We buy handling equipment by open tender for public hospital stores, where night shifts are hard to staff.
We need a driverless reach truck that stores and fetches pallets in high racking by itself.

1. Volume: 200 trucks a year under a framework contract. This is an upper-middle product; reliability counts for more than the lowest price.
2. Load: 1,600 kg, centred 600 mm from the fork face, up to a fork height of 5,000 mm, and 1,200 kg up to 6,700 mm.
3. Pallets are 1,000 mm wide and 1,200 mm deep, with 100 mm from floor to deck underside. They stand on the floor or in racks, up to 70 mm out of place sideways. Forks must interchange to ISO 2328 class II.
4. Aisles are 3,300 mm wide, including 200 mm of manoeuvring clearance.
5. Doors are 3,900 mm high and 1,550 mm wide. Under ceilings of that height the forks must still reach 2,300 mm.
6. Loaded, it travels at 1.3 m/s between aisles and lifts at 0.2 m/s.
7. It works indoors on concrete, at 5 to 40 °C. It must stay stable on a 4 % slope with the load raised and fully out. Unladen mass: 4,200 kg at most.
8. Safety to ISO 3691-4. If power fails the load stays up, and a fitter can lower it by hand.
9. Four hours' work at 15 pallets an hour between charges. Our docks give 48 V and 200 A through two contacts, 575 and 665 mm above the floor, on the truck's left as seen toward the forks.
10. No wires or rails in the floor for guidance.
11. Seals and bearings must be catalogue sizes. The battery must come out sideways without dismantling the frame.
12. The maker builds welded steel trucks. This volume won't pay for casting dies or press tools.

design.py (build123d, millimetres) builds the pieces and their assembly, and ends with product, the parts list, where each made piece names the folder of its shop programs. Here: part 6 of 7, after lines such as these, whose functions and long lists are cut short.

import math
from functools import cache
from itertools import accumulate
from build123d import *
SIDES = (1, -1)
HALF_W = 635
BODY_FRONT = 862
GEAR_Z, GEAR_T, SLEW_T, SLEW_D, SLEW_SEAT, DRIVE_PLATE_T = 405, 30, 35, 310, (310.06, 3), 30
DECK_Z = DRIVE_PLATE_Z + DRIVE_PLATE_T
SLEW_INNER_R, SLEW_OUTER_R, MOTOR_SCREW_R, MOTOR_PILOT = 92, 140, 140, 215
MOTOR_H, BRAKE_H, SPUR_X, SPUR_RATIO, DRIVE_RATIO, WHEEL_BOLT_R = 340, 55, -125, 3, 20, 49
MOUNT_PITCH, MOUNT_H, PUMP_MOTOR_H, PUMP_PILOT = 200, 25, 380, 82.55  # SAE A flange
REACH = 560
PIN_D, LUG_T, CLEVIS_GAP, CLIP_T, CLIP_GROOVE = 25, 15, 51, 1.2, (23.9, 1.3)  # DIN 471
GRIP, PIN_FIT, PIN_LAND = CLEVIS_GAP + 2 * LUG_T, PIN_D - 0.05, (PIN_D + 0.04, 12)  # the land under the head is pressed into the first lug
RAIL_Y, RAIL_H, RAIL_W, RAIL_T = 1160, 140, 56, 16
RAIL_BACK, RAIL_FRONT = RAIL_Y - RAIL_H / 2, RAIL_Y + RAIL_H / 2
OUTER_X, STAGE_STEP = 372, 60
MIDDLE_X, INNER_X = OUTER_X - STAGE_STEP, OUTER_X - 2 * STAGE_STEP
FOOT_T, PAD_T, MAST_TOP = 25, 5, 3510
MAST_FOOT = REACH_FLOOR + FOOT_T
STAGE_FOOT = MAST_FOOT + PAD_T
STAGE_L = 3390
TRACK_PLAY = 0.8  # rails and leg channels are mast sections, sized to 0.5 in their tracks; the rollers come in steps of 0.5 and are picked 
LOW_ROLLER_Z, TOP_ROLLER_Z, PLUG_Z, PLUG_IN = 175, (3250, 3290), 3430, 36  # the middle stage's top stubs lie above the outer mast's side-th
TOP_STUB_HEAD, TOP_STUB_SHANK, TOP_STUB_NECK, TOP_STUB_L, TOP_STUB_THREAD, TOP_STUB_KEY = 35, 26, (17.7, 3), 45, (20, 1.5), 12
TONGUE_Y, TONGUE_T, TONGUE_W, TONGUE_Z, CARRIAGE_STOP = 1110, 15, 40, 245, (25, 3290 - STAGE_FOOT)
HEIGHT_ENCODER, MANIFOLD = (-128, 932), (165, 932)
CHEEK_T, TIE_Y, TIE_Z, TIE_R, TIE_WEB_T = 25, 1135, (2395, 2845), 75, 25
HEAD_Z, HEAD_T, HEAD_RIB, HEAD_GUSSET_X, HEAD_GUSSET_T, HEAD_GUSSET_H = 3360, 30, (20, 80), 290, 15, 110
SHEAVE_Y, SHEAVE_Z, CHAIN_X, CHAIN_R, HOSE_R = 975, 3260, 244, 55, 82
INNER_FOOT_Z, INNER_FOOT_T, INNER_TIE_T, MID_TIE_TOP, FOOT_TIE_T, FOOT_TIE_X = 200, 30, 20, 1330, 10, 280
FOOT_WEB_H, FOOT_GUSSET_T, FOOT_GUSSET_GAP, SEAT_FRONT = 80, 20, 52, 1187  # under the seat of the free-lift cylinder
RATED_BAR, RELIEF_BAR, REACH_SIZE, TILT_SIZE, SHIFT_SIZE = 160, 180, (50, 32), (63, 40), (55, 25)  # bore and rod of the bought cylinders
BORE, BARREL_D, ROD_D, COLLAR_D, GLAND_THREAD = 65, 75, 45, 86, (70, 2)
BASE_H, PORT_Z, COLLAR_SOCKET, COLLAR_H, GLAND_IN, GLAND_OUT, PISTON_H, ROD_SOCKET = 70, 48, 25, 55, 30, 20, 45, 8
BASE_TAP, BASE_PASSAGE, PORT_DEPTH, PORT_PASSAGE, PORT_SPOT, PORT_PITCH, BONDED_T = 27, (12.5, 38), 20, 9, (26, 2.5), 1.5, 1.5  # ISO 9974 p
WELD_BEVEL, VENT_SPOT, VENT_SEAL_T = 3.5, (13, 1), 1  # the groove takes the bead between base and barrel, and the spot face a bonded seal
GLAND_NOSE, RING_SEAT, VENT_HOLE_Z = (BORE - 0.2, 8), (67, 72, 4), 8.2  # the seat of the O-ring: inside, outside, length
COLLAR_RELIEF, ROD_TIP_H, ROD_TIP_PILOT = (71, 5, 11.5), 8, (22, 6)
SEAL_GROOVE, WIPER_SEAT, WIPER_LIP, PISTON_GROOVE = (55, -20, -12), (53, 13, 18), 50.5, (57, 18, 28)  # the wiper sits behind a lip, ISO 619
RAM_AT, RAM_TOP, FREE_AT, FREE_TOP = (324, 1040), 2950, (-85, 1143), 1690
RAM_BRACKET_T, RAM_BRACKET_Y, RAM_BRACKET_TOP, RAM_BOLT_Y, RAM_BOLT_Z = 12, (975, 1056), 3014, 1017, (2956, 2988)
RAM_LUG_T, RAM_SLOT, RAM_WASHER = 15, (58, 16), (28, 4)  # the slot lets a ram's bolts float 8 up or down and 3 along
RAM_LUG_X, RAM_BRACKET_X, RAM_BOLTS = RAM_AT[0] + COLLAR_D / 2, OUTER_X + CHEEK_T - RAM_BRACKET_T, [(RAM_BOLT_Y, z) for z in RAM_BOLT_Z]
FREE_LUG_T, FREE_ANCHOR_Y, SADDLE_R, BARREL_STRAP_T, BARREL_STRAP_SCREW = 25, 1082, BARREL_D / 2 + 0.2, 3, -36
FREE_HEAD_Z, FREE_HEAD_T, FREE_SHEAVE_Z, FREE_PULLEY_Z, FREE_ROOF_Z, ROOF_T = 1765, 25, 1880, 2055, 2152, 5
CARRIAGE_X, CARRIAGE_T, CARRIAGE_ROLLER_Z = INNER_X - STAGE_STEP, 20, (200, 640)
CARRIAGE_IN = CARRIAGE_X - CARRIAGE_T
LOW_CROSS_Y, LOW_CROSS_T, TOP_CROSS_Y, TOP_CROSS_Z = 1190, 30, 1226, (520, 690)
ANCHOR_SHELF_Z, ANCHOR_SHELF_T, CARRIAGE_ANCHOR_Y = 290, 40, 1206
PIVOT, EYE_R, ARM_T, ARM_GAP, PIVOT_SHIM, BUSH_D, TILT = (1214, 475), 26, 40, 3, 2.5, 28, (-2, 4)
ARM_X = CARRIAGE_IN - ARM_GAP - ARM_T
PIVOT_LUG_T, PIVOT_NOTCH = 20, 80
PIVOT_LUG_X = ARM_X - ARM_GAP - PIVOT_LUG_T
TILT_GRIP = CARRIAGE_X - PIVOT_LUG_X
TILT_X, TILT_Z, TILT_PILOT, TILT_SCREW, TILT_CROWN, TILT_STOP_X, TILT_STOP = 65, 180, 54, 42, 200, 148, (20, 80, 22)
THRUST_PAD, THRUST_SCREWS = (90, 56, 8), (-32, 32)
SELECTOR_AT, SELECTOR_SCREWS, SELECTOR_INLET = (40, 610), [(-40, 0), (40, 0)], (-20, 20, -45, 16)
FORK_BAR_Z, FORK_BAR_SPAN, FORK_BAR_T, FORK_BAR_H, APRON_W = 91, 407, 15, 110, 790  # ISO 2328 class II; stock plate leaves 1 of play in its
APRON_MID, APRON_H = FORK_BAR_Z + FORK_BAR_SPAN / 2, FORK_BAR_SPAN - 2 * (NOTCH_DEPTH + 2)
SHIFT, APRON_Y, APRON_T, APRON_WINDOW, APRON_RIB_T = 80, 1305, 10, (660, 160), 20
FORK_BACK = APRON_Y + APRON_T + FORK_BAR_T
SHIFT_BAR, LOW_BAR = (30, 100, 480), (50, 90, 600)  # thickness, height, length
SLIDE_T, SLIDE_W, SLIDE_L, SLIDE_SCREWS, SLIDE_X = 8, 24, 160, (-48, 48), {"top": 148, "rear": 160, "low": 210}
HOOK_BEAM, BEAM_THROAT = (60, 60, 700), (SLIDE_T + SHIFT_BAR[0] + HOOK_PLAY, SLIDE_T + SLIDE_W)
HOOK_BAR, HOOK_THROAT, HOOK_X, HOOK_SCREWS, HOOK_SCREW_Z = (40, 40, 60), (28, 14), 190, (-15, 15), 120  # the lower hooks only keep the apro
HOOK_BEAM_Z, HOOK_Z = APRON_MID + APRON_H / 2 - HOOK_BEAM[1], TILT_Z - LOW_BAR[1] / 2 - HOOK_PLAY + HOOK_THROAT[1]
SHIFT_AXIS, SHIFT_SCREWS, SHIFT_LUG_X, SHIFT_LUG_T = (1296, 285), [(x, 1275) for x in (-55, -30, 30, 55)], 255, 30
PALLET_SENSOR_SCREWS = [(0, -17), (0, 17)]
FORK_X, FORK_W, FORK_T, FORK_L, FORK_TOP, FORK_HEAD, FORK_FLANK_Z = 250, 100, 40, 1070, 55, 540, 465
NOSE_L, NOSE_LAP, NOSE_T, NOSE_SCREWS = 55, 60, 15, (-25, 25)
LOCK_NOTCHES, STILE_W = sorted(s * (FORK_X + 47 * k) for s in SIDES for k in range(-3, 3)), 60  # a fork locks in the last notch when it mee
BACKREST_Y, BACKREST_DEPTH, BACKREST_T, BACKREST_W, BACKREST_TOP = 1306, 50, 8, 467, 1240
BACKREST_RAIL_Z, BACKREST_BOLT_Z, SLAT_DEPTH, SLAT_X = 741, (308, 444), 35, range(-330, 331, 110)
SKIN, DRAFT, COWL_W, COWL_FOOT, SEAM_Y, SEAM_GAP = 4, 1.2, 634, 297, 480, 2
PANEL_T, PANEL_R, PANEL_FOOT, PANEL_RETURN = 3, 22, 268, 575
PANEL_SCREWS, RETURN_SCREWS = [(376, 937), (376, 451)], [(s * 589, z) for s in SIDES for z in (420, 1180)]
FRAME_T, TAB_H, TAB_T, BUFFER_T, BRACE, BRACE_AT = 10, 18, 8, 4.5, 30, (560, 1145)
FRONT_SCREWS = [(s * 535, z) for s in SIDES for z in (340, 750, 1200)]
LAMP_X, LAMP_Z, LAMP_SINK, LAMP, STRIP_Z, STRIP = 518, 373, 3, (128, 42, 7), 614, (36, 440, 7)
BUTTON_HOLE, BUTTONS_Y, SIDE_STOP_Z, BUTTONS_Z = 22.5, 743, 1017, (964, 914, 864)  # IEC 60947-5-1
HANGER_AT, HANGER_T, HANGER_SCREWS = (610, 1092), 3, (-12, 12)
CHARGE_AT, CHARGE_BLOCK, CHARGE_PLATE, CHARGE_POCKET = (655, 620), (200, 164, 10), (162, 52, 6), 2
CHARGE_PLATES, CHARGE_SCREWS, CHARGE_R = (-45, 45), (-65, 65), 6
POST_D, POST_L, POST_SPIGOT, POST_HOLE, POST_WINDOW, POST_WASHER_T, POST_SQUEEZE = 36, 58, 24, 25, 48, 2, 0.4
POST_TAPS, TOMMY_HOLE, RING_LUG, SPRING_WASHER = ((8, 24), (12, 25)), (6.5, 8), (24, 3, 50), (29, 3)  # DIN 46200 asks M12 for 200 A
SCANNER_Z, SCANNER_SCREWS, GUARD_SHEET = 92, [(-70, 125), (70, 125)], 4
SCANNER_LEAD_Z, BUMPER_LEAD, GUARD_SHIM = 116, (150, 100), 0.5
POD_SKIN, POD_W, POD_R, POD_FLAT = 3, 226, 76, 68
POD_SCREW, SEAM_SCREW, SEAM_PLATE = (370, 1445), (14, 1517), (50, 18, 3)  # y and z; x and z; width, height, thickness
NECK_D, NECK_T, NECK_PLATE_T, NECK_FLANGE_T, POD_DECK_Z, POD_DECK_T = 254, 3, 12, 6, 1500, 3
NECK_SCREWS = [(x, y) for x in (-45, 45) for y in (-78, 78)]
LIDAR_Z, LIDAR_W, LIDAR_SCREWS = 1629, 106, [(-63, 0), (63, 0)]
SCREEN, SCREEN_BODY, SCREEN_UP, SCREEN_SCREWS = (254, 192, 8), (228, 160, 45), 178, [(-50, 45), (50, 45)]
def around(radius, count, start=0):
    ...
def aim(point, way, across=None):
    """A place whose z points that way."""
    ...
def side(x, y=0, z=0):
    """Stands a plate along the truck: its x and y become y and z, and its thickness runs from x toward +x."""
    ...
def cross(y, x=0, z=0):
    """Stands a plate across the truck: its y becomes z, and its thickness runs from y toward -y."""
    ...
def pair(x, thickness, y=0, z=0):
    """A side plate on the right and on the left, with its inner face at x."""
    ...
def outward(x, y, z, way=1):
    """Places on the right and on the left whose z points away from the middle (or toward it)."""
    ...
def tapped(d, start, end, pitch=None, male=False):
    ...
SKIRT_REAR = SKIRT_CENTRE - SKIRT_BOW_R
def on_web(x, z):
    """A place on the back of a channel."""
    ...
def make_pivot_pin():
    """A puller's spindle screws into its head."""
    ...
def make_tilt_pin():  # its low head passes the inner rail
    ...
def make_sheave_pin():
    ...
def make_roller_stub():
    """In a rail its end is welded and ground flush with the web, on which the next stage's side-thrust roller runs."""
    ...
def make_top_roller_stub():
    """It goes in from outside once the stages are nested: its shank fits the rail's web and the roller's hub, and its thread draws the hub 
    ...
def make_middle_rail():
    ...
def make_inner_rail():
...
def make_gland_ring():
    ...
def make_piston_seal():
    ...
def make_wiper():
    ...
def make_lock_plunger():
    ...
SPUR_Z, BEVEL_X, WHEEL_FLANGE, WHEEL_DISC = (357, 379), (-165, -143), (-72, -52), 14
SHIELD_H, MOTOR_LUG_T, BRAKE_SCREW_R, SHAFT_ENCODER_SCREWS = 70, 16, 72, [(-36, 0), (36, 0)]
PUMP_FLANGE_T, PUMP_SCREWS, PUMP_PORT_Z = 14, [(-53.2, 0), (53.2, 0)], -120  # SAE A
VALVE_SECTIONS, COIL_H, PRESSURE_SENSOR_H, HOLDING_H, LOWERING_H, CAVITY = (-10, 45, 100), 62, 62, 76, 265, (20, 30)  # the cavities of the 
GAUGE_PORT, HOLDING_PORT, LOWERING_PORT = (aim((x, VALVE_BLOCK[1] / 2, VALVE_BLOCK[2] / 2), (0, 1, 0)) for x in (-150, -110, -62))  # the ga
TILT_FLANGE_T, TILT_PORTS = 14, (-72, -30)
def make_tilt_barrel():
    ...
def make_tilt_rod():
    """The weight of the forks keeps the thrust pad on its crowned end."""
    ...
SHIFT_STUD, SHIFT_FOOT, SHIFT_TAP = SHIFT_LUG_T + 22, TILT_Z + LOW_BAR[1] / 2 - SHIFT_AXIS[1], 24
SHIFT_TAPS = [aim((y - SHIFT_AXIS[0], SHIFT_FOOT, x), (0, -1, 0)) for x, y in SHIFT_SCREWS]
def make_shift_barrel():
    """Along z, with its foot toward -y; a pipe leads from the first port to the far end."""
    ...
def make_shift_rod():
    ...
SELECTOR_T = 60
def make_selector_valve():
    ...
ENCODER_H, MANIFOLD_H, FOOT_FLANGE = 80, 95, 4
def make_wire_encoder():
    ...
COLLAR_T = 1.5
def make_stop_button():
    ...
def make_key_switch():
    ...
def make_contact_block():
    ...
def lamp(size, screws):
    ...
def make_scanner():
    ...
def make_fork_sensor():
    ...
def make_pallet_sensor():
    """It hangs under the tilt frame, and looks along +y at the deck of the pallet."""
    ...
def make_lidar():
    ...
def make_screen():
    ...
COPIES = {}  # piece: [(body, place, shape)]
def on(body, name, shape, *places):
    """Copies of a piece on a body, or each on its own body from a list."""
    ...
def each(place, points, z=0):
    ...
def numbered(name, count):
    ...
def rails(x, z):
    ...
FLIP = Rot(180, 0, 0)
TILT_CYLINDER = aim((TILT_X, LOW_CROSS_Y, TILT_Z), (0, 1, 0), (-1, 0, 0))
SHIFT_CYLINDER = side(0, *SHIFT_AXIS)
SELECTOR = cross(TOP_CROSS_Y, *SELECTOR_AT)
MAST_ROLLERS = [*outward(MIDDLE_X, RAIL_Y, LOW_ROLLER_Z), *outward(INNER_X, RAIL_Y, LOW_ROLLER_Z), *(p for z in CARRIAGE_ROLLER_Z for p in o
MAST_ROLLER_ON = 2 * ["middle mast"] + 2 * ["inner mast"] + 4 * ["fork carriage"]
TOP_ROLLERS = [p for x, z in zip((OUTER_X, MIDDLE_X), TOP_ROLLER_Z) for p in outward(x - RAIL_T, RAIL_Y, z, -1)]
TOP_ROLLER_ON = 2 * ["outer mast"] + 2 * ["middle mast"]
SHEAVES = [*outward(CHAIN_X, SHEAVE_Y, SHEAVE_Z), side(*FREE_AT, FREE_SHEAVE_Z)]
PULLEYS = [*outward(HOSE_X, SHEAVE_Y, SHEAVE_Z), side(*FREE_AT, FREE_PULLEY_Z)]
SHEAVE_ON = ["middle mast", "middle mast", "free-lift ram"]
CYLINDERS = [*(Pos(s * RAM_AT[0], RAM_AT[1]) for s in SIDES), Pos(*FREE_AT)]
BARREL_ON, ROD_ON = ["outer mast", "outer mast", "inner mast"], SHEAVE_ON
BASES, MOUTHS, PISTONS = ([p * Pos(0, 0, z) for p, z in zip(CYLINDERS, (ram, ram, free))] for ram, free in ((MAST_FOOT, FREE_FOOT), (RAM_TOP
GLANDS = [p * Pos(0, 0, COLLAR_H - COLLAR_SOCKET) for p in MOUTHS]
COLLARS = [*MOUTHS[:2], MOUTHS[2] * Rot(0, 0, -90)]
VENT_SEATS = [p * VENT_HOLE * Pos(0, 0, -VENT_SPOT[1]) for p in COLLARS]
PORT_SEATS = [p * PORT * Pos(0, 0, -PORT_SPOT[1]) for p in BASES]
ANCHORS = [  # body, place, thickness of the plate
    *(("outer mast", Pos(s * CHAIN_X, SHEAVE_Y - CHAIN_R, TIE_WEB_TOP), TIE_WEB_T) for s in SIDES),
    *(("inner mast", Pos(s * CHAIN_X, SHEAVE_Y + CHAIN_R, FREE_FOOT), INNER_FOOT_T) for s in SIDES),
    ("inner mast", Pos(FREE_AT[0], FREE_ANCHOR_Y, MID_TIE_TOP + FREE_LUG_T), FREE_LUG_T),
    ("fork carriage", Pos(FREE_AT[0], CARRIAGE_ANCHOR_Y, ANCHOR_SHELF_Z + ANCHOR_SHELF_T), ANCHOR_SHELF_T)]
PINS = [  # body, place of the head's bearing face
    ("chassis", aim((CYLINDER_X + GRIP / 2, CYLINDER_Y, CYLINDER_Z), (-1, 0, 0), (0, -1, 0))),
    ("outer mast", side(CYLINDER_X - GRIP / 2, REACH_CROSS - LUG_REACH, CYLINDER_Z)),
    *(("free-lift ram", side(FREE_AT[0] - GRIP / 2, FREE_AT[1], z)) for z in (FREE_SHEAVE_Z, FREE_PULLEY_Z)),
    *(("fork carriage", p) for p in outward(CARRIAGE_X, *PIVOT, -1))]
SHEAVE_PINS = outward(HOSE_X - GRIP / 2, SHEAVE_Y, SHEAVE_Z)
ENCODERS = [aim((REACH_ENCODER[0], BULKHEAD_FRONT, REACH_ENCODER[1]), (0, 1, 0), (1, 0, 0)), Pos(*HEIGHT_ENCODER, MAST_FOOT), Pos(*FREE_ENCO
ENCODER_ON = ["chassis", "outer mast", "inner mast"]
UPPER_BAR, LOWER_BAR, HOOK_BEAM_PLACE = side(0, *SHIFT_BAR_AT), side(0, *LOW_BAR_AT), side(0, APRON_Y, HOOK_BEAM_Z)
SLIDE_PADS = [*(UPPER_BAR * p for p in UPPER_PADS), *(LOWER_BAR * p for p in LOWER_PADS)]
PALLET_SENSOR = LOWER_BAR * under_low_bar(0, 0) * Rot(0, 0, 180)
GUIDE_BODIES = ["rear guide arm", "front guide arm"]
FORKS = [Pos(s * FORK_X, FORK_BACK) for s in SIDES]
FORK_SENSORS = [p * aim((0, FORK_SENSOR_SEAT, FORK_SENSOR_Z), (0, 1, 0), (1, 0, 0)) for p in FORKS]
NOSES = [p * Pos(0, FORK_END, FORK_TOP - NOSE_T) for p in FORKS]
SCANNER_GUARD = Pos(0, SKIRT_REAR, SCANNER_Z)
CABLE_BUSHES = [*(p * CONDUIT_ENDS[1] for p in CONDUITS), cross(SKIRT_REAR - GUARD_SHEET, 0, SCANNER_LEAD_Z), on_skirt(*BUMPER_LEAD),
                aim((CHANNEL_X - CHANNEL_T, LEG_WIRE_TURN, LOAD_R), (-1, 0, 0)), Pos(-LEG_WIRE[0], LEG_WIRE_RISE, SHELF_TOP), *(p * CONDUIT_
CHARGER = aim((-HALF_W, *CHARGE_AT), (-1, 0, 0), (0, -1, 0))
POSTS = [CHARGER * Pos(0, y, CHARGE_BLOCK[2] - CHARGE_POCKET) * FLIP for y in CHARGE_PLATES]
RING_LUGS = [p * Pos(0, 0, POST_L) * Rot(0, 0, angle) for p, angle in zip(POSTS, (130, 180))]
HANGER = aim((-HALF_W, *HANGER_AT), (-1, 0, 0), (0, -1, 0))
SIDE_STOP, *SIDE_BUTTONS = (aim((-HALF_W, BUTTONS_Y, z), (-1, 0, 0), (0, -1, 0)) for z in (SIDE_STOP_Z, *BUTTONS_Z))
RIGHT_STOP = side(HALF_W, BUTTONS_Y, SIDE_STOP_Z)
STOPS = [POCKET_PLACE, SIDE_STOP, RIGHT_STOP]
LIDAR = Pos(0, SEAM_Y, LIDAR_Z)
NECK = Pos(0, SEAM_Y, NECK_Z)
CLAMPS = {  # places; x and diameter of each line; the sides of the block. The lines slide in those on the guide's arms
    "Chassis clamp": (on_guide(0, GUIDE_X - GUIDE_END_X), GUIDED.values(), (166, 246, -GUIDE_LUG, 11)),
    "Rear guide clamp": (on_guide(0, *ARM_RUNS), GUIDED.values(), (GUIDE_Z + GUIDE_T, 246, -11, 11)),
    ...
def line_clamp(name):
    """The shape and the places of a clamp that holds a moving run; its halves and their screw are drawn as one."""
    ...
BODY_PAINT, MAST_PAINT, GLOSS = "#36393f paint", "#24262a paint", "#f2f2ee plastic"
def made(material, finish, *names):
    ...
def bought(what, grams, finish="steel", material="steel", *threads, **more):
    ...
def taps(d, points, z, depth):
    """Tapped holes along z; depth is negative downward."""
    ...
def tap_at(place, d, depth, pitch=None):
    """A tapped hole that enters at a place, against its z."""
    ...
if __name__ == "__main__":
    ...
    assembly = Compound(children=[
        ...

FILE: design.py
        *on(ENCODER_ON, "Wire encoder", make_wire_encoder(), *ENCODERS),  # Wire encoder
        *on([b for b in (*ENCODER_ON, "outer mast") for _ in SIDES], "Foot screw", screw(CAP, 5, 16), *(at * Pos(x, 0, FOOT_FLANGE) for at in (*ENCODERS, Pos(*MANIFOLD, MAST_FOOT)) for x in ENCODER_SCREWS)),  # Foot screw
        *on("chassis", "Chassis clamp", *line_clamp("Chassis clamp")),  # Chassis clamp
        *on(GUIDE_BODIES[0], "Rear guide clamp", *line_clamp("Rear guide clamp")),  # Rear guide clamp
        *on(GUIDE_BODIES[1], "Front guide clamp", *line_clamp("Front guide clamp")),  # Front guide clamp
        *on("outer mast", "Reach clamp", *line_clamp("Reach clamp")),  # Reach clamp
        *on("outer mast", "Right mast clamp", *line_clamp("Right mast clamp")),  # Right mast clamp
        *on("outer mast", "Left mast clamp", *line_clamp("Left mast clamp")),  # Left mast clamp
        *on("outer mast", "Junction clamp", *line_clamp("Junction clamp")),  # Junction clamp
        *on("inner mast", "Right stage clamp", *line_clamp("Right stage clamp")),  # Right stage clamp
        *on("inner mast", "Left stage clamp", *line_clamp("Left stage clamp")),  # Left stage clamp
        *on("inner mast", "Free lift clamp", *line_clamp("Free lift clamp")),  # Free lift clamp
        *on("fork carriage", "Carriage clamp", *line_clamp("Carriage clamp")),  # Carriage clamp

        *on("middle mast", "Middle rail", make_middle_rail(), *rails(MIDDLE_X, STAGE_FOOT)),  # Middle rail
        *on("middle mast", "Middle foot tie", make_middle_foot_tie(), Pos(0, 0, STAGE_FOOT + 20)),  # Middle foot tie
        *on("middle mast", "Middle head", make_middle_head(), Pos(0, 0, HEAD_Z)),  # Middle head
        *on("middle mast", "Middle head rib", make_middle_head_rib(), cross(SHEAVE_Y + HEAD_RIB[0] / 2, 0, HEAD_Z + HEAD_T)),  # Middle head rib
        *on("middle mast", "Middle head gusset", make_middle_head_gusset(), *pair(HEAD_GUSSET_X, HEAD_GUSSET_T, 0, HEAD_Z + HEAD_T)),  # Middle head gusset
        *on("middle mast", "Sheave lug", make_sheave_lug(), *(p * Pos(0, 0, k * (CLEVIS_GAP + LUG_T)) * Rot(0, 0, 90 + 90 * s) for p, s in zip(SHEAVE_PINS, SIDES) for k in range(3))),  # Sheave lug
        *on("middle mast", "Sheave pin", make_sheave_pin(), *SHEAVE_PINS),  # Sheave pin
        *on("inner mast", "Inner rail", make_inner_rail(), *rails(INNER_X, STAGE_FOOT)),  # Inner rail
        *on("inner mast", "Carriage stop screw", screw(CAP, 12, 16), *(p * on_web(*CARRIAGE_STOP) * FLIP * Pos(0, 0, RAIL_T) for p in rails(INNER_X, STAGE_FOOT))),  # Carriage stop screw
        *on("inner mast", "Inner foot tie", make_inner_foot_tie(), Pos(0, 0, INNER_FOOT_Z)),  # Inner foot tie
        *on("inner mast", "Foot tie web", make_foot_tie_web(), cross(RAIL_BACK, 0, INNER_FOOT_Z)),  # Foot tie web
        *on("inner mast", "Foot tie gusset", make_foot_tie_gusset(), *(Pos(FREE_AT[0], 0) * p for p in pair(FOOT_GUSSET_GAP / 2, FOOT_GUSSET_T, 0, INNER_FOOT_Z))),  # Foot tie gusset
        *on("inner mast", "Inner mid tie", make_inner_mid_tie(), cross(RAIL_BACK, 0, MID_TIE_TOP)),  # Inner mid tie
        *on("inner mast", "Inner top tie", make_inner_top_tie(), cross(RAIL_BACK, 0, STAGE_FOOT + STAGE_L)),  # Inner top tie
        *on(MAST_ROLLER_ON[:4], "Rail tongue", make_rail_tongue(), *(Pos(s * (x + TONGUE_W / 2), TONGUE_Y + TONGUE_T / 2, TONGUE_Z) for x in (MIDDLE_X, INNER_X) for s in SIDES)),  # Rail tongue
        *on(MAST_ROLLER_ON, "Roller stub", make_roller_stub(), *MAST_ROLLERS),  # Roller stub
        *on(MAST_ROLLER_ON, "Mast roller hub", make_roller_hub(), *MAST_ROLLERS),  # Mast roller hub
        *on(numbered("mast roller", 8), "Mast roller", roller_ring(RAIL_H - 2 * RAIL_T - TRACK_PLAY, 66), *MAST_ROLLERS),  # Mast roller
        *on(TOP_ROLLER_ON, "Top roller hub", make_top_roller_hub(), *TOP_ROLLERS),  # Top roller hub
        *on(numbered("top roller", 4), "Top roller", roller_ring(2 * (RAIL_Y - TONGUE_Y - TONGUE_T) - 0.3, 46), *TOP_ROLLERS),  # Top roller
        *on(TOP_ROLLER_ON, "Top roller stub", make_top_roller_stub(), *(p * Pos(0, 0, -RAIL_T) for p in TOP_ROLLERS)),  # Top roller stub
        *on(TOP_ROLLER_ON, "Wear plug", make_wear_plug(), *(cross(RAIL_BACK, s * (x - PLUG_IN), PLUG_Z) for x in (OUTER_X, MIDDLE_X) for s in SIDES)),  # Wear plug
        *on(SHEAVE_ON, "Sheave hub", make_sheave_hub(), *SHEAVES),  # Sheave hub
        *on(numbered("sheave", 3), "Chain sheave", make_chain_sheave(), *SHEAVES),  # Chain sheave
        *on(numbered("pulley", 3), "Hose pulley", make_hose_pulley(), *PULLEYS),  # Hose pulley
        *on([a[0] for a in ANCHORS], "Chain anchor", make_chain_anchor(), *(a[1] for a in ANCHORS)),  # Chain anchor
        *on([a[0] for a in ANCHORS], "Setting nut", nut(16), *(a[1] * Pos(0, 0, HEX[16][2]) * FLIP for a in ANCHORS)),  # Setting nut
        *on([a[0] for a in ANCHORS], "Anchor nut", nut(16), *(at * FLIP * Pos(0, 0, t) for _, at, t in ANCHORS)),  # Anchor nut
        *on([a[0] for a in ANCHORS], "Anchor lock nut", nut(16, True), *(at * FLIP * Pos(0, 0, t + HEX[16][2]) for _, at, t in ANCHORS)),  # Anchor lock nut
        *on([p[0] for p in PINS[:4]], "Pivot pin", make_pivot_pin(), *(p[1] for p in PINS[:4])),  # Pivot pin
        *on("fork carriage", "Tilt pin", make_tilt_pin(), *(p[1] for p in PINS[4:])),  # Tilt pin
        *on([p[0] for p in PINS] + SHEAVE_ON[:2], "Pin clip", make_pin_clip(), *(p[1] * Pos(0, 0, grip + 0.25) for p, grip in zip(PINS, 4 * [GRIP] + 2 * [TILT_GRIP])), *(p * Pos(0, 0, 2 * GRIP - LUG_T + 0.25) for p in SHEAVE_PINS)),  # Pin clip

        *on(BARREL_ON, "Cylinder base", make_cylinder_base(), *BASES),  # Cylinder base
        *on("outer mast", "Ram barrel", make_ram_barrel(), *(p * Pos(0, 0, BASE_H) for p in BASES[:2])),  # Ram barrel
        *on("inner mast", "Free lift barrel", make_free_lift_barrel(), BASES[2] * Pos(0, 0, BASE_H)),  # Free lift barrel
        *on(BARREL_ON, "Cylinder collar", make_cylinder_collar(), *COLLARS),  # Cylinder collar
        *on(BARREL_ON, "Gland", make_gland(), *GLANDS),  # Gland
        *on(BARREL_ON, "Rod seal", ring((SEAL_GROOVE[0] + 0.6, SEAL_GROOVE[1] + 0.2, SEAL_GROOVE[2] - 0.2), bore=[(ROD_D - 0.6, SEAL_GROOVE[1] + 0.2, SEAL_GROOVE[2] - 0.2)]), *GLANDS),  # Rod seal
        *on(BARREL_ON, "Wiper", make_wiper(), *GLANDS),  # Wiper
        *on(BARREL_ON, "Gland ring", make_gland_ring(), *(p * Pos(0, 0, -RING_SEAT[2] / 2) for p in GLANDS)),  # Gland ring
        *on("outer mast", "Bleed screw", make_vent_screw(), *(p * Pos(0, 0, VENT_SEAL_T) for p in VENT_SEATS[:2])),  # Bleed screw
        *on("outer mast", "Bleed seal", ring((11, 0, VENT_SEAL_T), bore=[(6.1, 0, VENT_SEAL_T)]), *VENT_SEATS[:2]),  # Bleed seal
        *on("inner mast", "Breather", make_vent_screw(), VENT_SEATS[2]),  # Breather
        *on([*BARREL_ON, "free-lift ram"], "Bonded seal", ring((24, 0, BONDED_T), bore=[(16.1, 0, BONDED_T)]), *PORT_SEATS, PISTONS[2] * FLIP),  # Bonded seal
        *on(BARREL_ON, "Burst valve", make_burst_valve(), *(p * Pos(0, 0, BONDED_T) for p in PORT_SEATS)),  # Burst valve
        *on("outer mast", "Base bolt", screw(BOLT, 16, 45), *(p * FLIP * Pos(0, 0, FOOT_T) for p in BASES[:2])),  # Base bolt
        *on("inner mast", "Free base bolt", screw(BOLT, 16, 50), BASES[2] * FLIP * Pos(0, 0, INNER_FOOT_T)),  # Free base bolt
        *on("outer mast", "Ram lug", make_ram_lug(), *pair(RAM_LUG_X, RAM_LUG_T)),  # Ram lug
        *on("outer mast", "Ram shim", make_ram_shim(), *pair(RAM_LUG_X + RAM_LUG_T, RAM_BRACKET_X - RAM_LUG_X - RAM_LUG_T)),  # Ram shim
        *on("outer mast", "Ram bracket", make_ram_bracket(), *pair(RAM_BRACKET_X, RAM_BRACKET_T)),  # Ram bracket
        *on("inner mast", "Free lift lug", make_free_lift_lug(), Pos(*FREE_AT, MID_TIE_TOP)),  # Free lift lug
        *on("outer mast", "Lug screw", screw(BOLT, 10, 30), *(p for at in RAM_BOLTS for p in outward(OUTER_X + CHEEK_T + RAM_WASHER[1], *at))),  # Lug screw
        *on("outer mast", "Lug washer", ring((RAM_WASHER[0], 0, RAM_WASHER[1]), bore=[(10.5, 0, RAM_WASHER[1])]), *(p for at in RAM_BOLTS for p in outward(OUTER_X + CHEEK_T, *at))),  # Lug washer
        *on("inner mast", "Barrel strap", make_barrel_strap(), Pos(*FREE_AT, MID_TIE_TOP)),  # Barrel strap
        *on("inner mast", "Free lug screw", screw(CAP, 6, 12), *(CYLINDERS[2] * p for p in outward(SADDLE_R + BARREL_STRAP_T, BARREL_STRAP_SCREW, MID_TIE_TOP + FREE_LUG_T / 2))),  # Free lug screw
        *on("middle mast", "Ram guide", make_ram_guide(), *PISTONS[:2]),  # Ram guide
        *on("free-lift ram", "Piston", make_piston(), PISTONS[2]),  # Piston
        *on("free-lift ram", "Piston seal", make_piston_seal(), PISTONS[2]),  # Piston seal
        *on(ROD_ON, "Piston screw", screw(CAP, 16, 65), *(p * FLIP * Pos(0, 0, t) for p, t in zip(PISTONS, (0, 0, BONDED_T)))),  # Piston screw
        *on("middle mast", "Ram rod", make_ram_rod(), *(p * Pos(0, 0, PISTON_H - ROD_SOCKET) for p in PISTONS[:2])),  # Ram rod
        *on("free-lift ram", "Free lift rod", make_free_lift_rod(), PISTONS[2] * Pos(0, 0, PISTON_H - ROD_SOCKET)),  # Free lift rod
        *on(ROD_ON, "Rod tip", make_rod_tip(), *(p * Pos(0, 0, z - ROD_TIP_H) for p, z in zip(CYLINDERS, (HEAD_Z, HEAD_Z, FREE_HEAD_Z)))),  # Rod tip
        *on(ROD_ON, "Rod screw", screw(CAP, 16, 80), *(p * Pos(0, 0, z) for p, z in zip(CYLINDERS, (HEAD_Z + HEAD_T, HEAD_Z + HEAD_T, FREE_HEAD_Z + FREE_HEAD_T)))),  # Rod screw
        *on("free-lift ram", "Head block", make_head_block(), Pos(*FREE_AT, FREE_HEAD_Z)),  # Head block
        *on("free-lift ram", "Head plate", make_head_plate(), *(side(FREE_AT[0] + x, FREE_AT[1], FREE_HEAD_Z) for x in (-GRIP / 2, CLEVIS_GAP / 2))),  # Head plate
        *on("free-lift ram", "Head roof", make_head_roof(), Pos(*FREE_AT, FREE_ROOF_Z)),  # Head roof

        *on("fork carriage", "Roller plate", make_roller_plate(), *pair(CARRIAGE_IN, CARRIAGE_T)),  # Roller plate
        *on("fork carriage", "Lower cross plate", make_lower_cross_plate(), cross(LOW_CROSS_Y + LOW_CROSS_T)),  # Lower cross plate
        *on("fork carriage", "Upper cross plate", make_upper_cross_plate(), cross(TOP_CROSS_Y + CARRIAGE_T)),  # Upper cross plate
        *on("fork carriage", "Anchor shelf", make_anchor_shelf(), Pos(0, 0, ANCHOR_SHELF_Z)),  # Anchor shelf
        *on("fork carriage", "Pivot lug", make_pivot_lug(), *pair(PIVOT_LUG_X, PIVOT_LUG_T, *PIVOT)),  # Pivot lug
        *on("fork carriage", "Tilt barrel", make_tilt_barrel(), TILT_CYLINDER),  # Tilt barrel
        *on("tilt rod", "Tilt rod", make_tilt_rod(), TILT_CYLINDER),  # Tilt rod
        *on("fork carriage", "Tilt cylinder screw", screw(CAP, 12, 30), *each(TILT_CYLINDER * FLIP, TILT_SCREWS, TILT_FLANGE_T)),  # Tilt cylinder screw
        *on("fork carriage", "Selector valve", make_selector_valve(), SELECTOR),  # Selector valve
        *on("fork carriage", "Selector screw", screw(CAP, 10, 80), *each(SELECTOR, SELECTOR_SCREWS, SELECTOR_T)),  # Selector screw
        *on("tilt frame", "Tilt arm", make_tilt_arm(), *pair(ARM_X, ARM_T, *PIVOT)),  # Tilt arm
        *on("tilt frame", "Pivot bush", ring((BUSH_D + 0.05, 0, ARM_T), bore=[(PIN_D + 0.2, 0, ARM_T)]), *outward(ARM_X, *PIVOT)),  # Pivot bush
        *on("fork carriage", "Pivot shim", ring((35, 0, PIVOT_SHIM), bore=[(PIN_D + 0.1, 0, PIVOT_SHIM)]), *outward(CARRIAGE_IN, *PIVOT, -1)),  # Pivot shim
        *on("tilt frame", "Shift bar", make_shift_bar(), UPPER_BAR),  # Shift bar
        *on("tilt frame", "Lower shift bar", make_lower_shift_bar(), LOWER_BAR),  # Lower shift bar
        *on("tilt frame", "Thrust pad", make_thrust_pad(), LOWER_BAR * THRUST_SEAT),  # Thrust pad
        *on("tilt frame", "Thrust pad screw", screw(SUNK, 8, 20), *(LOWER_BAR * THRUST_SEAT * Pos(x, 0, THRUST_PAD[2]) for x in THRUST_SCREWS)),  # Thrust pad screw
        *on("tilt frame", "Tilt stop screw", make_tilt_stop_screw(), LOWER_BAR * TILT_STOP_SEAT),  # Tilt stop screw
        *on("tilt frame", "Pallet sensor", make_pallet_sensor(), PALLET_SENSOR),  # Pallet sensor
        *on("tilt frame", "Pallet sensor screw", screw(CAP, 5, 12), *each(PALLET_SENSOR, PALLET_SENSOR_SCREWS, FOOT_FLANGE)),  # Pallet sensor screw
        *on("tilt frame", "Slide pad", make_slide_pad(), *SLIDE_PADS),  # Slide pad
        *on("tilt frame", "Slide pad screw", screw(SUNK, 5, 16), *(p * Pos(x, 0, SLIDE_T - 1) for p in SLIDE_PADS for x in SLIDE_SCREWS)),  # Slide pad screw
        *on("tilt frame", "Shift barrel", make_shift_barrel(), SHIFT_CYLINDER),  # Shift barrel
        *on("tilt frame", "Shift cylinder screw", screw(CAP, 12, 110), *(SHIFT_CYLINDER * p * Pos(0, 0, LOW_BAR[1]) for p in SHIFT_TAPS)),  # Shift cylinder screw
        *on(2 * ["tilt frame"] + 2 * ["apron"], "Grease nipple", make_grease_nipple(), *(LOWER_BAR * p for p in LOWER_NIPPLES), *(HOOK_BEAM_PLACE * p for p in UPPER_NIPPLES)),  # Grease nipple
        *on("apron", "Shift rod", make_shift_rod(), SHIFT_CYLINDER),  # Shift rod
        *on("apron", "Shift rod nut", nut(16, True), SHIFT_CYLINDER * Pos(0, 0, SHIFT_LUG_X + SHIFT_LUG_T)),  # Shift rod nut
        *on("apron", "Apron frame", make_apron_frame(), cross(APRON_Y + APRON_T, 0, APRON_MID)),  # Apron frame
        *on("apron", "Fork bar", make_fork_bar(), cross(FORK_BACK, 0, APRON_MID + FORK_BAR_OFF)),  # Fork bar
        *on("apron", "Lower fork bar", make_lower_fork_bar(), cross(FORK_BACK, 0, APRON_MID - FORK_BAR_OFF) * Rot(0, 0, 180)),  # Lower fork bar
        *on("apron", "Hook beam", make_hook_beam(), HOOK_BEAM_PLACE),  # Hook beam
        *on("apron", "Apron rib", make_apron_rib(), *pair(HOOK_BEAM[2] / 2, APRON_RIB_T, APRON_Y, HOOK_BEAM_Z)),  # Apron rib

        *on("apron", "Apron stile", make_apron_stile(), *(Pos(s * (APRON_W - STILE_W) / 2, BACKREST_BOLT_Y, APRON_MID) * Rot(0, 0, 90 - 90 * s) for s in SIDES)),  # Apron stile
        *on("apron", "Shift lug", make_shift_lug(), side(SHIFT_LUG_X, SHIFT_AXIS[0], APRON_MID)),  # Shift lug
        *on("apron", "Shift hook", make_shift_hook(), *(side(s * HOOK_X, APRON_Y, HOOK_Z) * FLIP for s in SIDES)),  # Shift hook
        *on("apron", "Hook screw", screw(SUNK, 12, 50), *(aim((x, FORK_BACK, APRON_MID + z), (0, 1, 0)) for x, z in HOOK_BOLTS)),  # Hook screw
        *on("apron", "Fork", make_fork(), *(p * side(-FORK_W / 2) for p in FORKS)),  # Fork
        *on("apron", "Lock plunger", make_lock_plunger(), *(p * Pos(0, -FORK_BAR_T / 2, FORK_HEAD) for p in FORKS)),  # Lock plunger
        *on("apron", "Fork sensor", make_fork_sensor(), *FORK_SENSORS),  # Fork sensor
        *on("apron", "Fork sensor screw", screw(CAP, 4, 20), *(p * Pos(x, 0, 12) for p in FORK_SENSORS for x in FORK_SENSOR_SCREWS)),  # Fork sensor screw
        *on("apron", "Fork nose", make_fork_nose(), *NOSES),  # Fork nose
        *on("apron", "Fork nose screw", screw(SUNK, 8, 30), *(p * Pos(x, -NOSE_LAP / 2, NOSE_T) for p in NOSES for x in NOSE_SCREWS)),  # Fork nose screw
        *on("apron", "Fork flank screw", screw(BUTTON, 6, 10), *(p * side(-FORK_W / 2) * FORK_FLANK for p in FORKS)),  # Fork flank screw
        *on("apron", "Backrest hoop", make_backrest_hoop(), cross(BACKREST_Y + BACKREST_DEPTH / 2)),  # Backrest hoop
        *on("apron", "Backrest rail", make_backrest_rail(), side(0, BACKREST_Y + BACKREST_DEPTH / 2, BACKREST_RAIL_Z + BACKREST_T / 2)),  # Backrest rail
        *on("apron", "Backrest slat", make_backrest_slat(), *(Pos(x, BACKREST_Y + BACKREST_DEPTH / 2, BACKREST_RAIL_Z + BACKREST_T) for x in SLAT_X)),  # Backrest slat
        *on("apron", "Backrest bolt", screw(BOLT, 10, 25), *(p for z in BACKREST_BOLT_Z for p in outward(APRON_W / 2 + BACKREST_T, BACKREST_BOLT_Y, z))),  # Backrest bolt

        *on("chassis", "Cowl", make_cowl(), Pos()),  # Cowl
        *on("chassis", "Cowl screw", screw(BUTTON, 6, 12), *COWL_SCREW_PLACES),  # Cowl screw
        *on("chassis", "Corner lamp", lamp(LAMP, LAMP_SCREWS), *LAMP_PLACES),  # Corner lamp
        *on("chassis", "Light strip", lamp(STRIP, STRIP_SCREWS), STRIP_PLACE),  # Light strip
        *on("chassis", "Lamp screw", screw(BUTTON, 4, 8), *(p * FLIP * Pos(0, 0, SKIN) for p in LENS_SCREW_PLACES)),  # Lamp screw
        *on("chassis", "Top cover", make_top_cover(), LID),  # Top cover
        *on("chassis", "Top cover screw", screw(BUTTON, 6, 12), *(LID * p for p in LID_SCREW_PLACES)),  # Top cover screw
        *on("chassis", "Cover sleeve", sleeve(SKIN), *COWL_SCREW_PLACES, *(LID * p for p in LID_SCREW_PLACES)),  # Cover sleeve
        *on("chassis", "Front panel", make_front_panel(), cross(BODY_FRONT)),  # Front panel
        *on("chassis", "Side panel", make_side_panel(), Pos()),  # Side panel
        *on("chassis", "Control side panel", make_control_side_panel(), Pos()),  # Control side panel
        *on("chassis", "Front screw", screw(BUTTON, 6, 12), *(aim((x, BODY_FRONT, z), (0, 1, 0)) for x, z in FRONT_SCREWS + RETURN_SCREWS)),  # Front screw
        *on("chassis", "Panel buffer", ring((16, 0, BUFFER_T), bore=[(6.2, 0, BUFFER_T)]), *(on_flank(s, *p, -SKIN) for s in SIDES for p in PANEL_SCREWS)),  # Panel buffer
        *on("chassis", "Panel screw", screw(BUTTON, 6, 16), *(on_flank(s, *p, HALF_W + 0.1 - cowl_side(p[0])) for s in SIDES for p in PANEL_SCREWS)),  # Panel screw
        *on("chassis", "Stop collar", ring((60, 0, COLLAR_T), bore=[(BUTTON_HOLE, 0, COLLAR_T)]), *STOPS),  # Stop collar
        *on("chassis", "Stop button", make_stop_button(), *(p * Pos(0, 0, COLLAR_T) for p in STOPS)),  # Stop button
        *on("chassis", "Key switch", make_key_switch(), SIDE_BUTTONS[0]),  # Key switch
        *on("chassis", "Push button", ring((22, -13.5, 0), (30, 0, 9), (22, 9, 13)), *SIDE_BUTTONS[1:]),  # Push button
        *on("chassis", "Contact block", make_contact_block(), POCKET_PLACE * Pos(0, 0, -SKIN), *(p * Pos(0, 0, -PANEL_T) for p in (SIDE_STOP, *SIDE_BUTTONS, RIGHT_STOP))),  # Contact block
        *on("chassis", "Pendant hanger", make_pendant_hanger(), HANGER),  # Pendant hanger
        *on("chassis", "Hanger screw", screw(BUTTON, 5, 14), *(HANGER * Pos(0, y, HANGER_T) for y in HANGER_SCREWS)),  # Hanger screw
        *on("chassis", "Hanger nut", nut(5, True), *(HANGER * Pos(0, y, -PANEL_T) * FLIP for y in HANGER_SCREWS)),  # Hanger nut
        *on("chassis", "Charge insulator", make_charge_insulator(), CHARGER),  # Charge insulator
        *on("chassis", "Insulator sleeve", sleeve(CHARGE_BLOCK[2]), *(CHARGER * Pos(x, 0, CHARGE_BLOCK[2]) for x in CHARGE_SCREWS)),  # Insulator sleeve
        *on("chassis", "Insulator screw", screw(BUTTON, 6, 22), *(CHARGER * Pos(x, 0, CHARGE_BLOCK[2]) for x in CHARGE_SCREWS)),  # Insulator screw
        *on("chassis", "Insulator nut", nut(6, True), *(CHARGER * Pos(x, 0, -PANEL_T) * FLIP for x in CHARGE_SCREWS)),  # Insulator nut
        *on("chassis", "Charging plate", make_charging_plate(), *(CHARGER * Pos(0, y, CHARGE_BLOCK[2] - CHARGE_POCKET) for y in CHARGE_PLATES)),  # Charging plate
        *on("chassis", "Charging screw", screw(SUNK, 8, 25), *(CHARGER * Pos(0, y, CHARGE_BLOCK[2] - CHARGE_POCKET + CHARGE_PLATE[2]) for y in CHARGE_PLATES)),  # Charging screw
        *on("chassis", "Charging post", make_charging_post(), *POSTS),  # Charging post
        *on("chassis", "Post washer", ring((POST_D, POST_NECK - POST_WASHER_T, POST_NECK), bore=[(POST_SPIGOT, POST_NECK - POST_WASHER_T, POST_NECK)]), *POSTS),  # Post washer
        *on("chassis", "Cable lug", make_cable_lug(), *RING_LUGS),  # Cable lug
        *on("chassis", "Terminal washer", ring((SPRING_WASHER[0], 0, SPRING_WASHER[1]), bore=[(13, 0, SPRING_WASHER[1])]), *(p * Pos(0, 0, RING_LUG[1]) for p in RING_LUGS)),  # Terminal washer
        *on("chassis", "Terminal bolt", screw(BOLT, 12, 25), *(p * Pos(0, 0, RING_LUG[1] + SPRING_WASHER[1]) for p in RING_LUGS)),  # Terminal bolt
        *on("chassis", "Scanner guard", make_scanner_guard(), SCANNER_GUARD),  # Scanner guard
        *on("chassis", "Guard shim", ring((14, -GUARD_SHIM, 0), bore=[(8.1, -GUARD_SHIM, 0)]), *(cross(SKIRT_REAR, *p) for p in SCANNER_SCREWS)),  # Guard shim
        *on("chassis", "Cable bush", make_cable_bush(), *CABLE_BUSHES),  # Cable bush
        *on("chassis", "Scanner guard screw", screw(BUTTON, 8, 16), *(cross(SKIRT_REAR - GUARD_SHEET, *p) for p in SCANNER_SCREWS)),  # Scanner guard screw
        *on("chassis", "Scanner", make_scanner(), SCANNER_GUARD * Pos(0, -SCANNER_OUT, GUARD_SHEET)),  # Scanner
        *on("chassis", "Scanner screw", screw(BUTTON, 4, 10), *(SCANNER_GUARD * Pos(x, -SCANNER_OUT) * FLIP for x in SCANNER_FEET)),  # Scanner screw

        *on("chassis", "Neck", make_neck(), NECK),  # Neck
        *on("chassis", "Neck flange", make_neck_flange(), NECK),  # Neck flange
        *on("chassis", "Neck screw", screw(CAP, 8, 16), *each(NECK, NECK_SCREWS, NECK_FLANGE_T)),  # Neck screw
        *on("chassis", "Pod deck", make_pod_deck(), Pos(0, SEAM_Y, POD_DECK_Z)),  # Pod deck
        *on("chassis", "Lidar bridge", make_lidar_bridge(), LIDAR),  # Lidar bridge
        *on("chassis", "Screen bracket", make_screen_bracket(), Pos()),  # Screen bracket
        *on("chassis", "Pod nut", nut(5), *outward(POD_W - POD_SKIN - POD_DECK_T, *POD_SCREW, -1), *each(LIDAR * FLIP, LIDAR_SCREWS, POD_DECK_T)),  # Pod nut
        *on("chassis", "Lidar", make_lidar(), LIDAR),  # Lidar
        *on("chassis", "Lidar window", ring((64, 60, 108)), LIDAR),  # Lidar window
        *on("chassis", "Lidar cap", ring((80, 108, 116), (70, 116, 121)), LIDAR),  # Lidar cap
        *on("chassis", "Lidar screw", screw(CAP, 5, 14), *each(LIDAR, LIDAR_SCREWS, 5)),  # Lidar screw
        *on("chassis", "Screen", make_screen(), SCREEN_PLACE),  # Screen
        *on("chassis", "Screen screw", screw(CAP, 5, 10), *(SCREEN_BACK * Pos(*p, -POD_DECK_T) * FLIP for p in SCREEN_SCREWS)),  # Screen screw
        *on("chassis", "Pod shell", make_pod_shell(), Pos()),  # Pod shell
        *on("chassis", "Left pod shell", make_left_pod_shell(), Pos()),  # Left pod shell
        *on("chassis", "Seam plate", make_seam_plate(), POD_SEAM),  # Seam plate
        *on("chassis", "Pod screw", screw(BUTTON, 5, 12), *outward(POD_W, *POD_SCREW), *(POD_SEAM * p for p in SEAM_SCREWS)),  # Pod screw
    ])

    TRACTION_MOTOR, DRIVE_GEARBOX = "AC traction motor 48 V 6.4 kW 1700 rpm with encoder and thermistor", "vertical spur and bevel drive gearbox 20:1"
    STEERING_MOTOR, ANGLE_SENSOR = "steering motor 48 V 600 W 3000 rpm with planetary gearbox 80:1 and encoder", "absolute steering encoder 24 V with bearing block"
    SLEWING, BRAKE, LIDAR_NAME = "slewing ball bearing 150 x 310", "spring-applied brake 24 V 50 W 80 Nm", "navigation lidar 24 V 8 W, 360 degrees"
    REACH_NAME, TILT_NAME, SHIFT_NAME = (f"hydraulic cylinder {bore}/{rod_d} x {stroke} with {fitted}, 210 bar" for (bore, rod_d), stroke, fitted in (
        (REACH_SIZE, REACH, "counterbalance valve"), (TILT_SIZE, 31, "hardened crowned rod end and stroke sensor"), (SHIFT_SIZE, 2 * SHIFT, "stroke sensor")))
    PUMP_MOTOR, AERIAL_NAME, SHEAVE_NAME = "AC pump motor 48 V 11 kW with encoder and thermistor", "WLAN aerial and status light 24 V 3 W", "leaf chain sheave 110 on full-complement roller bearing SL04 5008, static 120 kN, with sleeve"
    ROLLER_NAMES = {kind: f"combined roller bearing {d}, graded sizes, side play adjustable" for kind, d in (("reach", 160), ("mast", 108), ("top", 70))}
    WHEEL_BEARING_NAME, LEG_SENSOR_NAME = "sealed ball bearing 6310-2RS", "obstacle laser sensor 24 V 2 W"
    BUTTON_THREAD = tapped(22, (0, 0, -13.5), (0, 0, -1), 1.5, male=True)
    CARTRIDGE_THREAD = tapped(CAVITY[0], (0, 0, 0), (0, 0, 4 - CAVITY[1]), PORT_PITCH, male=True)
    RAISED = {"free lift": 200}  # the controller frees tilt and side shift once the apron is above the wheel hoods

    product = {
        "name": "Driverless reach truck",
        "yearly": 200,
        "pieces": {
            **made("structural steel S355", BODY_PAINT, "Bulkhead", "Floor", "Skirt", "Drive wall", "Leg channel", "Leg side", "Leg top", "Leg bottom", "Leg end", "Stub axle", "Battery shelf", "Cylinder lug",
                   "Reach stop", "Drive plate", "Guide lug"),
            **made("mild steel S235", BODY_PAINT, "Pump cradle", "Tank cleat", "Side frame", "Front frame", "Frame brace", "Cover tab", "Neck plate", "Front panel", "Side panel", "Control side panel", "Tank strap",
                   "Battery rail", "Battery stop", "Battery block", "Fan duct", "Duct end", "Guide arm"),
            **made("mild steel S235", MAST_PAINT, "Hood", "Left hood", "Hood cheek", "Hood segment", "Sensor shelf", "Lead conduit", "Pendant hanger", "Scanner guard", "Neck", "Neck flange", "Pod deck", "Lidar bridge",
                   "Screen bracket", "Sheave guard", "Left sheave guard", "Aerial bracket", "Seam plate", "Trunnion cap", "Barrel strap", "Backrest hoop", "Backrest rail", "Backrest slat"),
            **made("structural steel S355", MAST_PAINT, "Reach floor", "Reach rear tie", "Reach cross plate", "Mast support", "Support rib", "Support wedge", "Reach stub",
                   "Mast foot", "Stage stop", "Outer rail", "Ram guard", "Trunnion pad", "Tie cheek", "Aerial cheek", "Top cheek", "Tie web", "Sensor beam", "Tie beam", "Top beam", "Guard bar", "Guard tab", "Rod guard", "Ram bracket",
                   "Middle rail", "Middle foot tie", "Middle head", "Middle head rib", "Middle head gusset", "Sheave lug",
                   "Inner rail", "Inner foot tie", "Foot tie web", "Foot tie gusset", "Inner mid tie", "Inner top tie", "Rail tongue", "Roller stub",
                   "Cylinder base", "Ram barrel", "Free lift barrel", "Cylinder collar", "Ram lug", "Free lift lug", "Head block", "Head plate", "Head roof",
                   "Roller plate", "Upper cross plate", "Lower cross plate", "Anchor shelf", "Pivot lug", "Tilt arm", "Shift bar", "Lower shift bar",
                   "Apron frame", "Fork bar", "Lower fork bar", "Hook beam", "Apron rib", "Apron stile", "Shift lug", "Shift hook", "Fork nose", "Wheel hub"),
            **made("wear steel 450 HB", "blackened steel", "Thrust pad"),
            **made("mild steel S235", "zinc steel", "Anti-tip block", "Bearing spacer", "Axle washer", "Pinion washer", "Trunnion shim", "Ram shim"),
            **made("alloy steel 42CrMo4", "blackened steel", "Ring gear", "Pinion", "Pivot pin", "Tilt pin", "Sheave pin", "Top roller stub", "Rod tip"),  # 42CrMo4 is bought quenched and tempered
            **made("hardened shaft steel", "chrome", "Ram rod", "Free lift rod"),
            **made("ductile iron", "blackened steel", "Gland", "Piston", "Ram guide"),
            **made("aluminium 5052-H32", "aluminium", "Control panel"),
            **made("acetal (POM)", "black plastic", "Hose pulley", "Slide pad"),
            **made("phenolic laminate", "black plastic", "Charge insulator"),
            **made("brass C260", "#b5a283 metal", "Charging plate"),
            **made("brass C360", "brass", "Charging post"),
            **made("HDPE", "#d8d4c4 plastic", "Oil tank"),
            **made("ABS", GLOSS, "Cowl", "Top cover", "Pod shell", "Left pod shell"),
            **made("FR4", "green plastic", "Valve driver board"),
            **{name: {"bought": shape.label, "finish": "zinc steel"} for name, ((_, _, shape), *_) in COPIES.items() if shape.label.startswith("ISO")},
            **{name: bought("circlip DIN 471 25 x 1.2", 2, "blackened steel", "spring steel", flexible=True) for name in ("Pin clip", "Brake clip")},
            "Cable lug": bought("tubular cable lug 50 mm2 M12", 45, "zinc steel", "copper"), "Terminal washer": bought("conical spring washer DIN 6796 M12", 12, "zinc steel", "spring steel"),
            "Post washer": bought("rubber washer 36 x 24 x 2", 1.5, "black rubber", "rubber EPDM"), "Lug washer": bought("hardened washer for slots DIN 6340 M10", 16, "zinc steel"),
            **{name: bought(f"weld-on hose and cable clamp with {'sliding' if 'guide' in name else 'rubber'} inserts " + " + ".join(f"{d}" for _, d in lines), 40 + 30 * len(lines), MAST_PAINT)
               for name, (_, lines, _) in CLAMPS.items()},
            "Reach buffer": bought("rubber buffer 40 x 30 M8", 60, "black rubber", "rubber", tapped(8, (0, 0, 0), (0, 0, -8), male=True)),
            "Rubber mount": bought("rubber mount 40 x 25 M8", 65, "black rubber", "rubber", tapped(8, (0, 0, 0), (0, 0, -8), male=True), *taps(8, [(0, 0)], MOUNT_H, -14)),
            "Cover sleeve": bought("compression limiter M6 x 4", 1, "zinc steel"), "Insulator sleeve": bought("compression limiter M6 x 10", 2, "zinc steel"),
            "Guard shim": bought("shim DIN 988 8 x 14 x 0.5", 0.4), "Cable bush": bought("cable bush 6 in 12.5", 1, "black rubber", "rubber EPDM"),
            "Panel buffer": bought("rubber washer 16 x 6.2 x 4.5", 1, "black rubber", "rubber"),
            "Bumper": bought("safety edge 24 V, made to length", 6500, "#1c1e23 rubber", "rubber EPDM"),  # the screws bear on its aluminium rail, which is drawn with the rubber
            "Load tyre": bought("polyurethane tread 330 x 100", 3300, "#a04a22 rubber", "polyurethane"),
            "Drive tyre": bought("polyurethane drive wheel 343 x 135", 5500, "#a04a22 rubber", "polyurethane"),
            "Drive rim": bought("polyurethane drive wheel 343 x 135", 13500, MAST_PAINT),
            "Wheel bearing inner": bought(WHEEL_BEARING_NAME, 400), "Wheel bearing outer": bought(WHEEL_BEARING_NAME, 680),
            "Slewing inner": bought(SLEWING, 5200), "Slewing outer": bought(SLEWING, 7800, "steel", "steel", *taps(12, around(SLEW_OUTER_R, 6), SLEW_T, -30)),
            "Gear case": bought(DRIVE_GEARBOX, 42000, MAST_PAINT, "cast iron", *taps(10, around(SLEW_INNER_R, 8), GEAR_Z, -22)),
            "Input pinion": bought(DRIVE_GEARBOX, 800), "Countershaft": bought(DRIVE_GEARBOX, 4800),
            "Wheel shaft": bought(DRIVE_GEARBOX, 8800, "steel", "steel", *taps(12, around(WHEEL_BOLT_R, 5), WHEEL_FLANGE[1], -20)),
            "Drive motor": bought(TRACTION_MOTOR, 32000, MAST_PAINT), "Drive rotor": bought(TRACTION_MOTOR, 17000),
            "Drive motor shield": bought(TRACTION_MOTOR, 5000, "aluminium", "aluminium", *taps(8, around(BRAKE_SCREW_R, 3, 90), MOTOR_H, -20)),
            "Drive brake": bought(BRAKE, 6200, "zinc steel", "steel", *taps(4, SHAFT_ENCODER_SCREWS, BRAKE_H, -12)), "Brake disc": bought(BRAKE, 600),
            "Shaft encoder": bought("hollow-shaft safety encoder 24 V 1 W", 300, "aluminium", "aluminium"),
            "Steering motor": bought(STEERING_MOTOR, 9500, MAST_PAINT), "Steering sensor": bought(ANGLE_SENSOR, 1100, "aluminium", "aluminium"),
            **{name: bought(whole, 600, "steel", "steel", *taps(8, [(0, 0)], GEAR_Z - DECK_Z + 0.5, 20)) for name, whole in (("Steering shaft", STEERING_MOTOR), ("Sensor shaft", ANGLE_SENSOR))},
            "Pump motor": bought(PUMP_MOTOR, 58000, MAST_PAINT, "steel", *taps(10, PUMP_SCREWS, 0, 22)), "Pump motor shield": bought(PUMP_MOTOR, 5000, "aluminium", "aluminium"),
            "Gear pump": bought("gear pump 16 cm3, 210 bar, SAE A", 4200, "aluminium", "aluminium"),
            "Return filter": bought("return filter 10 um with bypass and down pipe", 900, "aluminium", "aluminium"), "Tank grommet": bought("tank grommet 40 in 50", 14, "black rubber", "rubber NBR"),
            "Filler cap": bought("filler and breather cap", 120, "black plastic", "PA6"),
            "Suction strainer": bought("suction pipe with strainer", 700, "zinc steel"),
            "Valve bank": bought("open-centre proportional valve bank 24 V, 3 spring-centred sections, 6 coils of 30 W, relief 180 bar", 18000, "steel", "steel", tap_at(GAUGE_PORT, 12, 14, PORT_PITCH),
                                 *(tap_at(port, *CAVITY, PORT_PITCH) for port in (HOLDING_PORT, LOWERING_PORT))),
            "Holding valve": bought("2/2 solenoid poppet valve cartridge, normally closed, leak-free, 40 l/min, 250 bar, 24 V 20 W", 420, "black plastic", "steel", CARTRIDGE_THREAD),
            "Lowering valve": bought("manual emergency lowering valve cartridge with seat, orifice and extended handwheel, 250 bar", 550, "#c0281e paint", "steel", CARTRIDGE_THREAD),
            "Pressure sensor": bought("two-channel safety pressure sensor 24 V 1 W, 250 bar", 110, "steel", "steel", tapped(12, (0, 0, 0), (0, 0, -11), PORT_PITCH, male=True)),
            "Selector valve": bought("6/2 selector valve 24 V 30 W with load-holding valves and bus node", 4000),
            "Lift manifold": bought("lift manifold with lowering flow limiter", 1000, "zinc steel"),
            "Burst valve": bought("hose burst valve M16 x 1.5", 45, "zinc steel", "steel", tapped(16, (0, 0, 0), (0, 0, -13.5), PORT_PITCH, male=True)),
            "Bonded seal": bought("bonded sealing washer M16, self-centring", 3, "zinc steel"), "Gland ring": {"bought": "ORING 67x3", "material": "rubber NBR"},
            "Bleed seal": bought("bonded sealing washer M6, self-centring", 0.5, "zinc steel"),
            **{name: bought(what, 3, "zinc steel", "steel", tapped(6, (0, 0, 0), (0, 0, -7), male=True)) for name, what in (("Bleed screw", "collared bleed screw M6"), ("Breather", "sintered breather M6"))},
            "Reach barrel": bought(REACH_NAME, 7500, MAST_PAINT), "Reach rod": bought(REACH_NAME, 5000, "chrome"),
            "Tilt barrel": bought(TILT_NAME, 3000, MAST_PAINT), "Tilt rod": bought(TILT_NAME, 1300, "chrome"),
            "Shift barrel": bought(SHIFT_NAME, 4500, MAST_PAINT, "steel", *(tap_at(p, 12, SHIFT_TAP) for p in SHIFT_TAPS)),
            "Shift rod": bought(SHIFT_NAME, 1500, "chrome", "steel", tapped(16, (0, 0, SHIFT_LUG_X + SHIFT_STUD), (0, 0, SHIFT_LUG_X), male=True)),
            "Rod seal": bought("polyurethane rod seal 45 x 55 x 7, 400 bar", 6, "#2858a8 rubber", "rubber PU"), "Wiper": bought("wiper 45 x 53", 5, "black rubber", "rubber NBR"),
            "Piston seal": bought("polyurethane piston seal 65 x 57 x 9, 400 bar", 8, "#2858a8 rubber", "rubber PU"),
            "Reach roller hub": bought(ROLLER_NAMES["reach"], 650), "Reach roller": bought(ROLLER_NAMES["reach"], 3900),
            "Mast roller hub": bought(ROLLER_NAMES["mast"], 650), "Mast roller": bought(ROLLER_NAMES["mast"], 1350),
            "Top roller hub": bought(ROLLER_NAMES["top"], 520, "steel", "steel", tapped(TOP_STUB_THREAD[0], *((0, 0, z) for z in TOP_HUB_THREAD), TOP_STUB_THREAD[1])), "Top roller": bought(ROLLER_NAMES["top"], 480),
            "Sheave hub": bought(SHEAVE_NAME, 540), "Chain sheave": bought(SHEAVE_NAME, 1800, "blackened steel"),
            "Wear plug": bought("bronze wear plug M16", 32, "bronze", "bronze", tapped(16, (0, 0, 0), (0, 0, -PLUG_L), male=True)),
            "Chain anchor": bought("leaf chain anchor bolt M16, class 10.9", 350, "zinc steel", "steel", tapped(16, (0, 0, ANCHOR_NECK), (0, 0, -ANCHOR_STUD), male=True)),
            "Pivot bush": bought("bronze plain bush 25 B10 x 28 x 40", 42, "bronze", "bronze"), "Pivot shim": bought("shims DIN 988 25 x 35, stacked to suit", 9),
            "Tilt stop screw": bought("shoulder screw ISO 7379 20 x 80, M16", 300, "blackened steel", "steel", tapped(16, (0, 0, 0), (0, 0, -TILT_STOP[2]), male=True)),
            "Grease nipple": bought("grease nipple DIN 71412 A M8", 5, "zinc steel", "steel", tapped(8, (0, 0, 0), (0, 0, -6), male=True)),
            "Fork": bought("forged, quenched and tempered sensor fork ISO 2328 II A 100 x 40, 1000 kg at 600, tested to ISO 2330", 48000, MAST_PAINT, "alloy steel 42CrMo4", *(tap_at(*tap) for tap in FORK_TAPS)),
            "Guide pin": bought("grooved clevis pin 10 x 20", 18, "zinc steel"), "Guide clip": {"bought": "DIN6799 8"},
            **{name: bought("steel conveyor roller 25 x 260 on ball bearings, axle 10, 160 kg", grams, "zinc steel") for name, grams in (("Bed axle", 300), ("Bed roller", 400))},
            "Battery plug": bought("keyed two-pole battery plug 500 A with handle, for 120 mm2", 900, "black plastic", "PA6"), "Edge guard": bought("edge guard strip for 30 mm plate", 25, "black rubber", "rubber EPDM"),
            "Fan": bought("fan 80 x 38, 24 V 10 W, 130 m3/h", 200, "black plastic", "PBT-GF30"), "Pallet sensor": bought("laser distance sensor 24 V 1 W", 60, "#121316 plastic", "PC"),
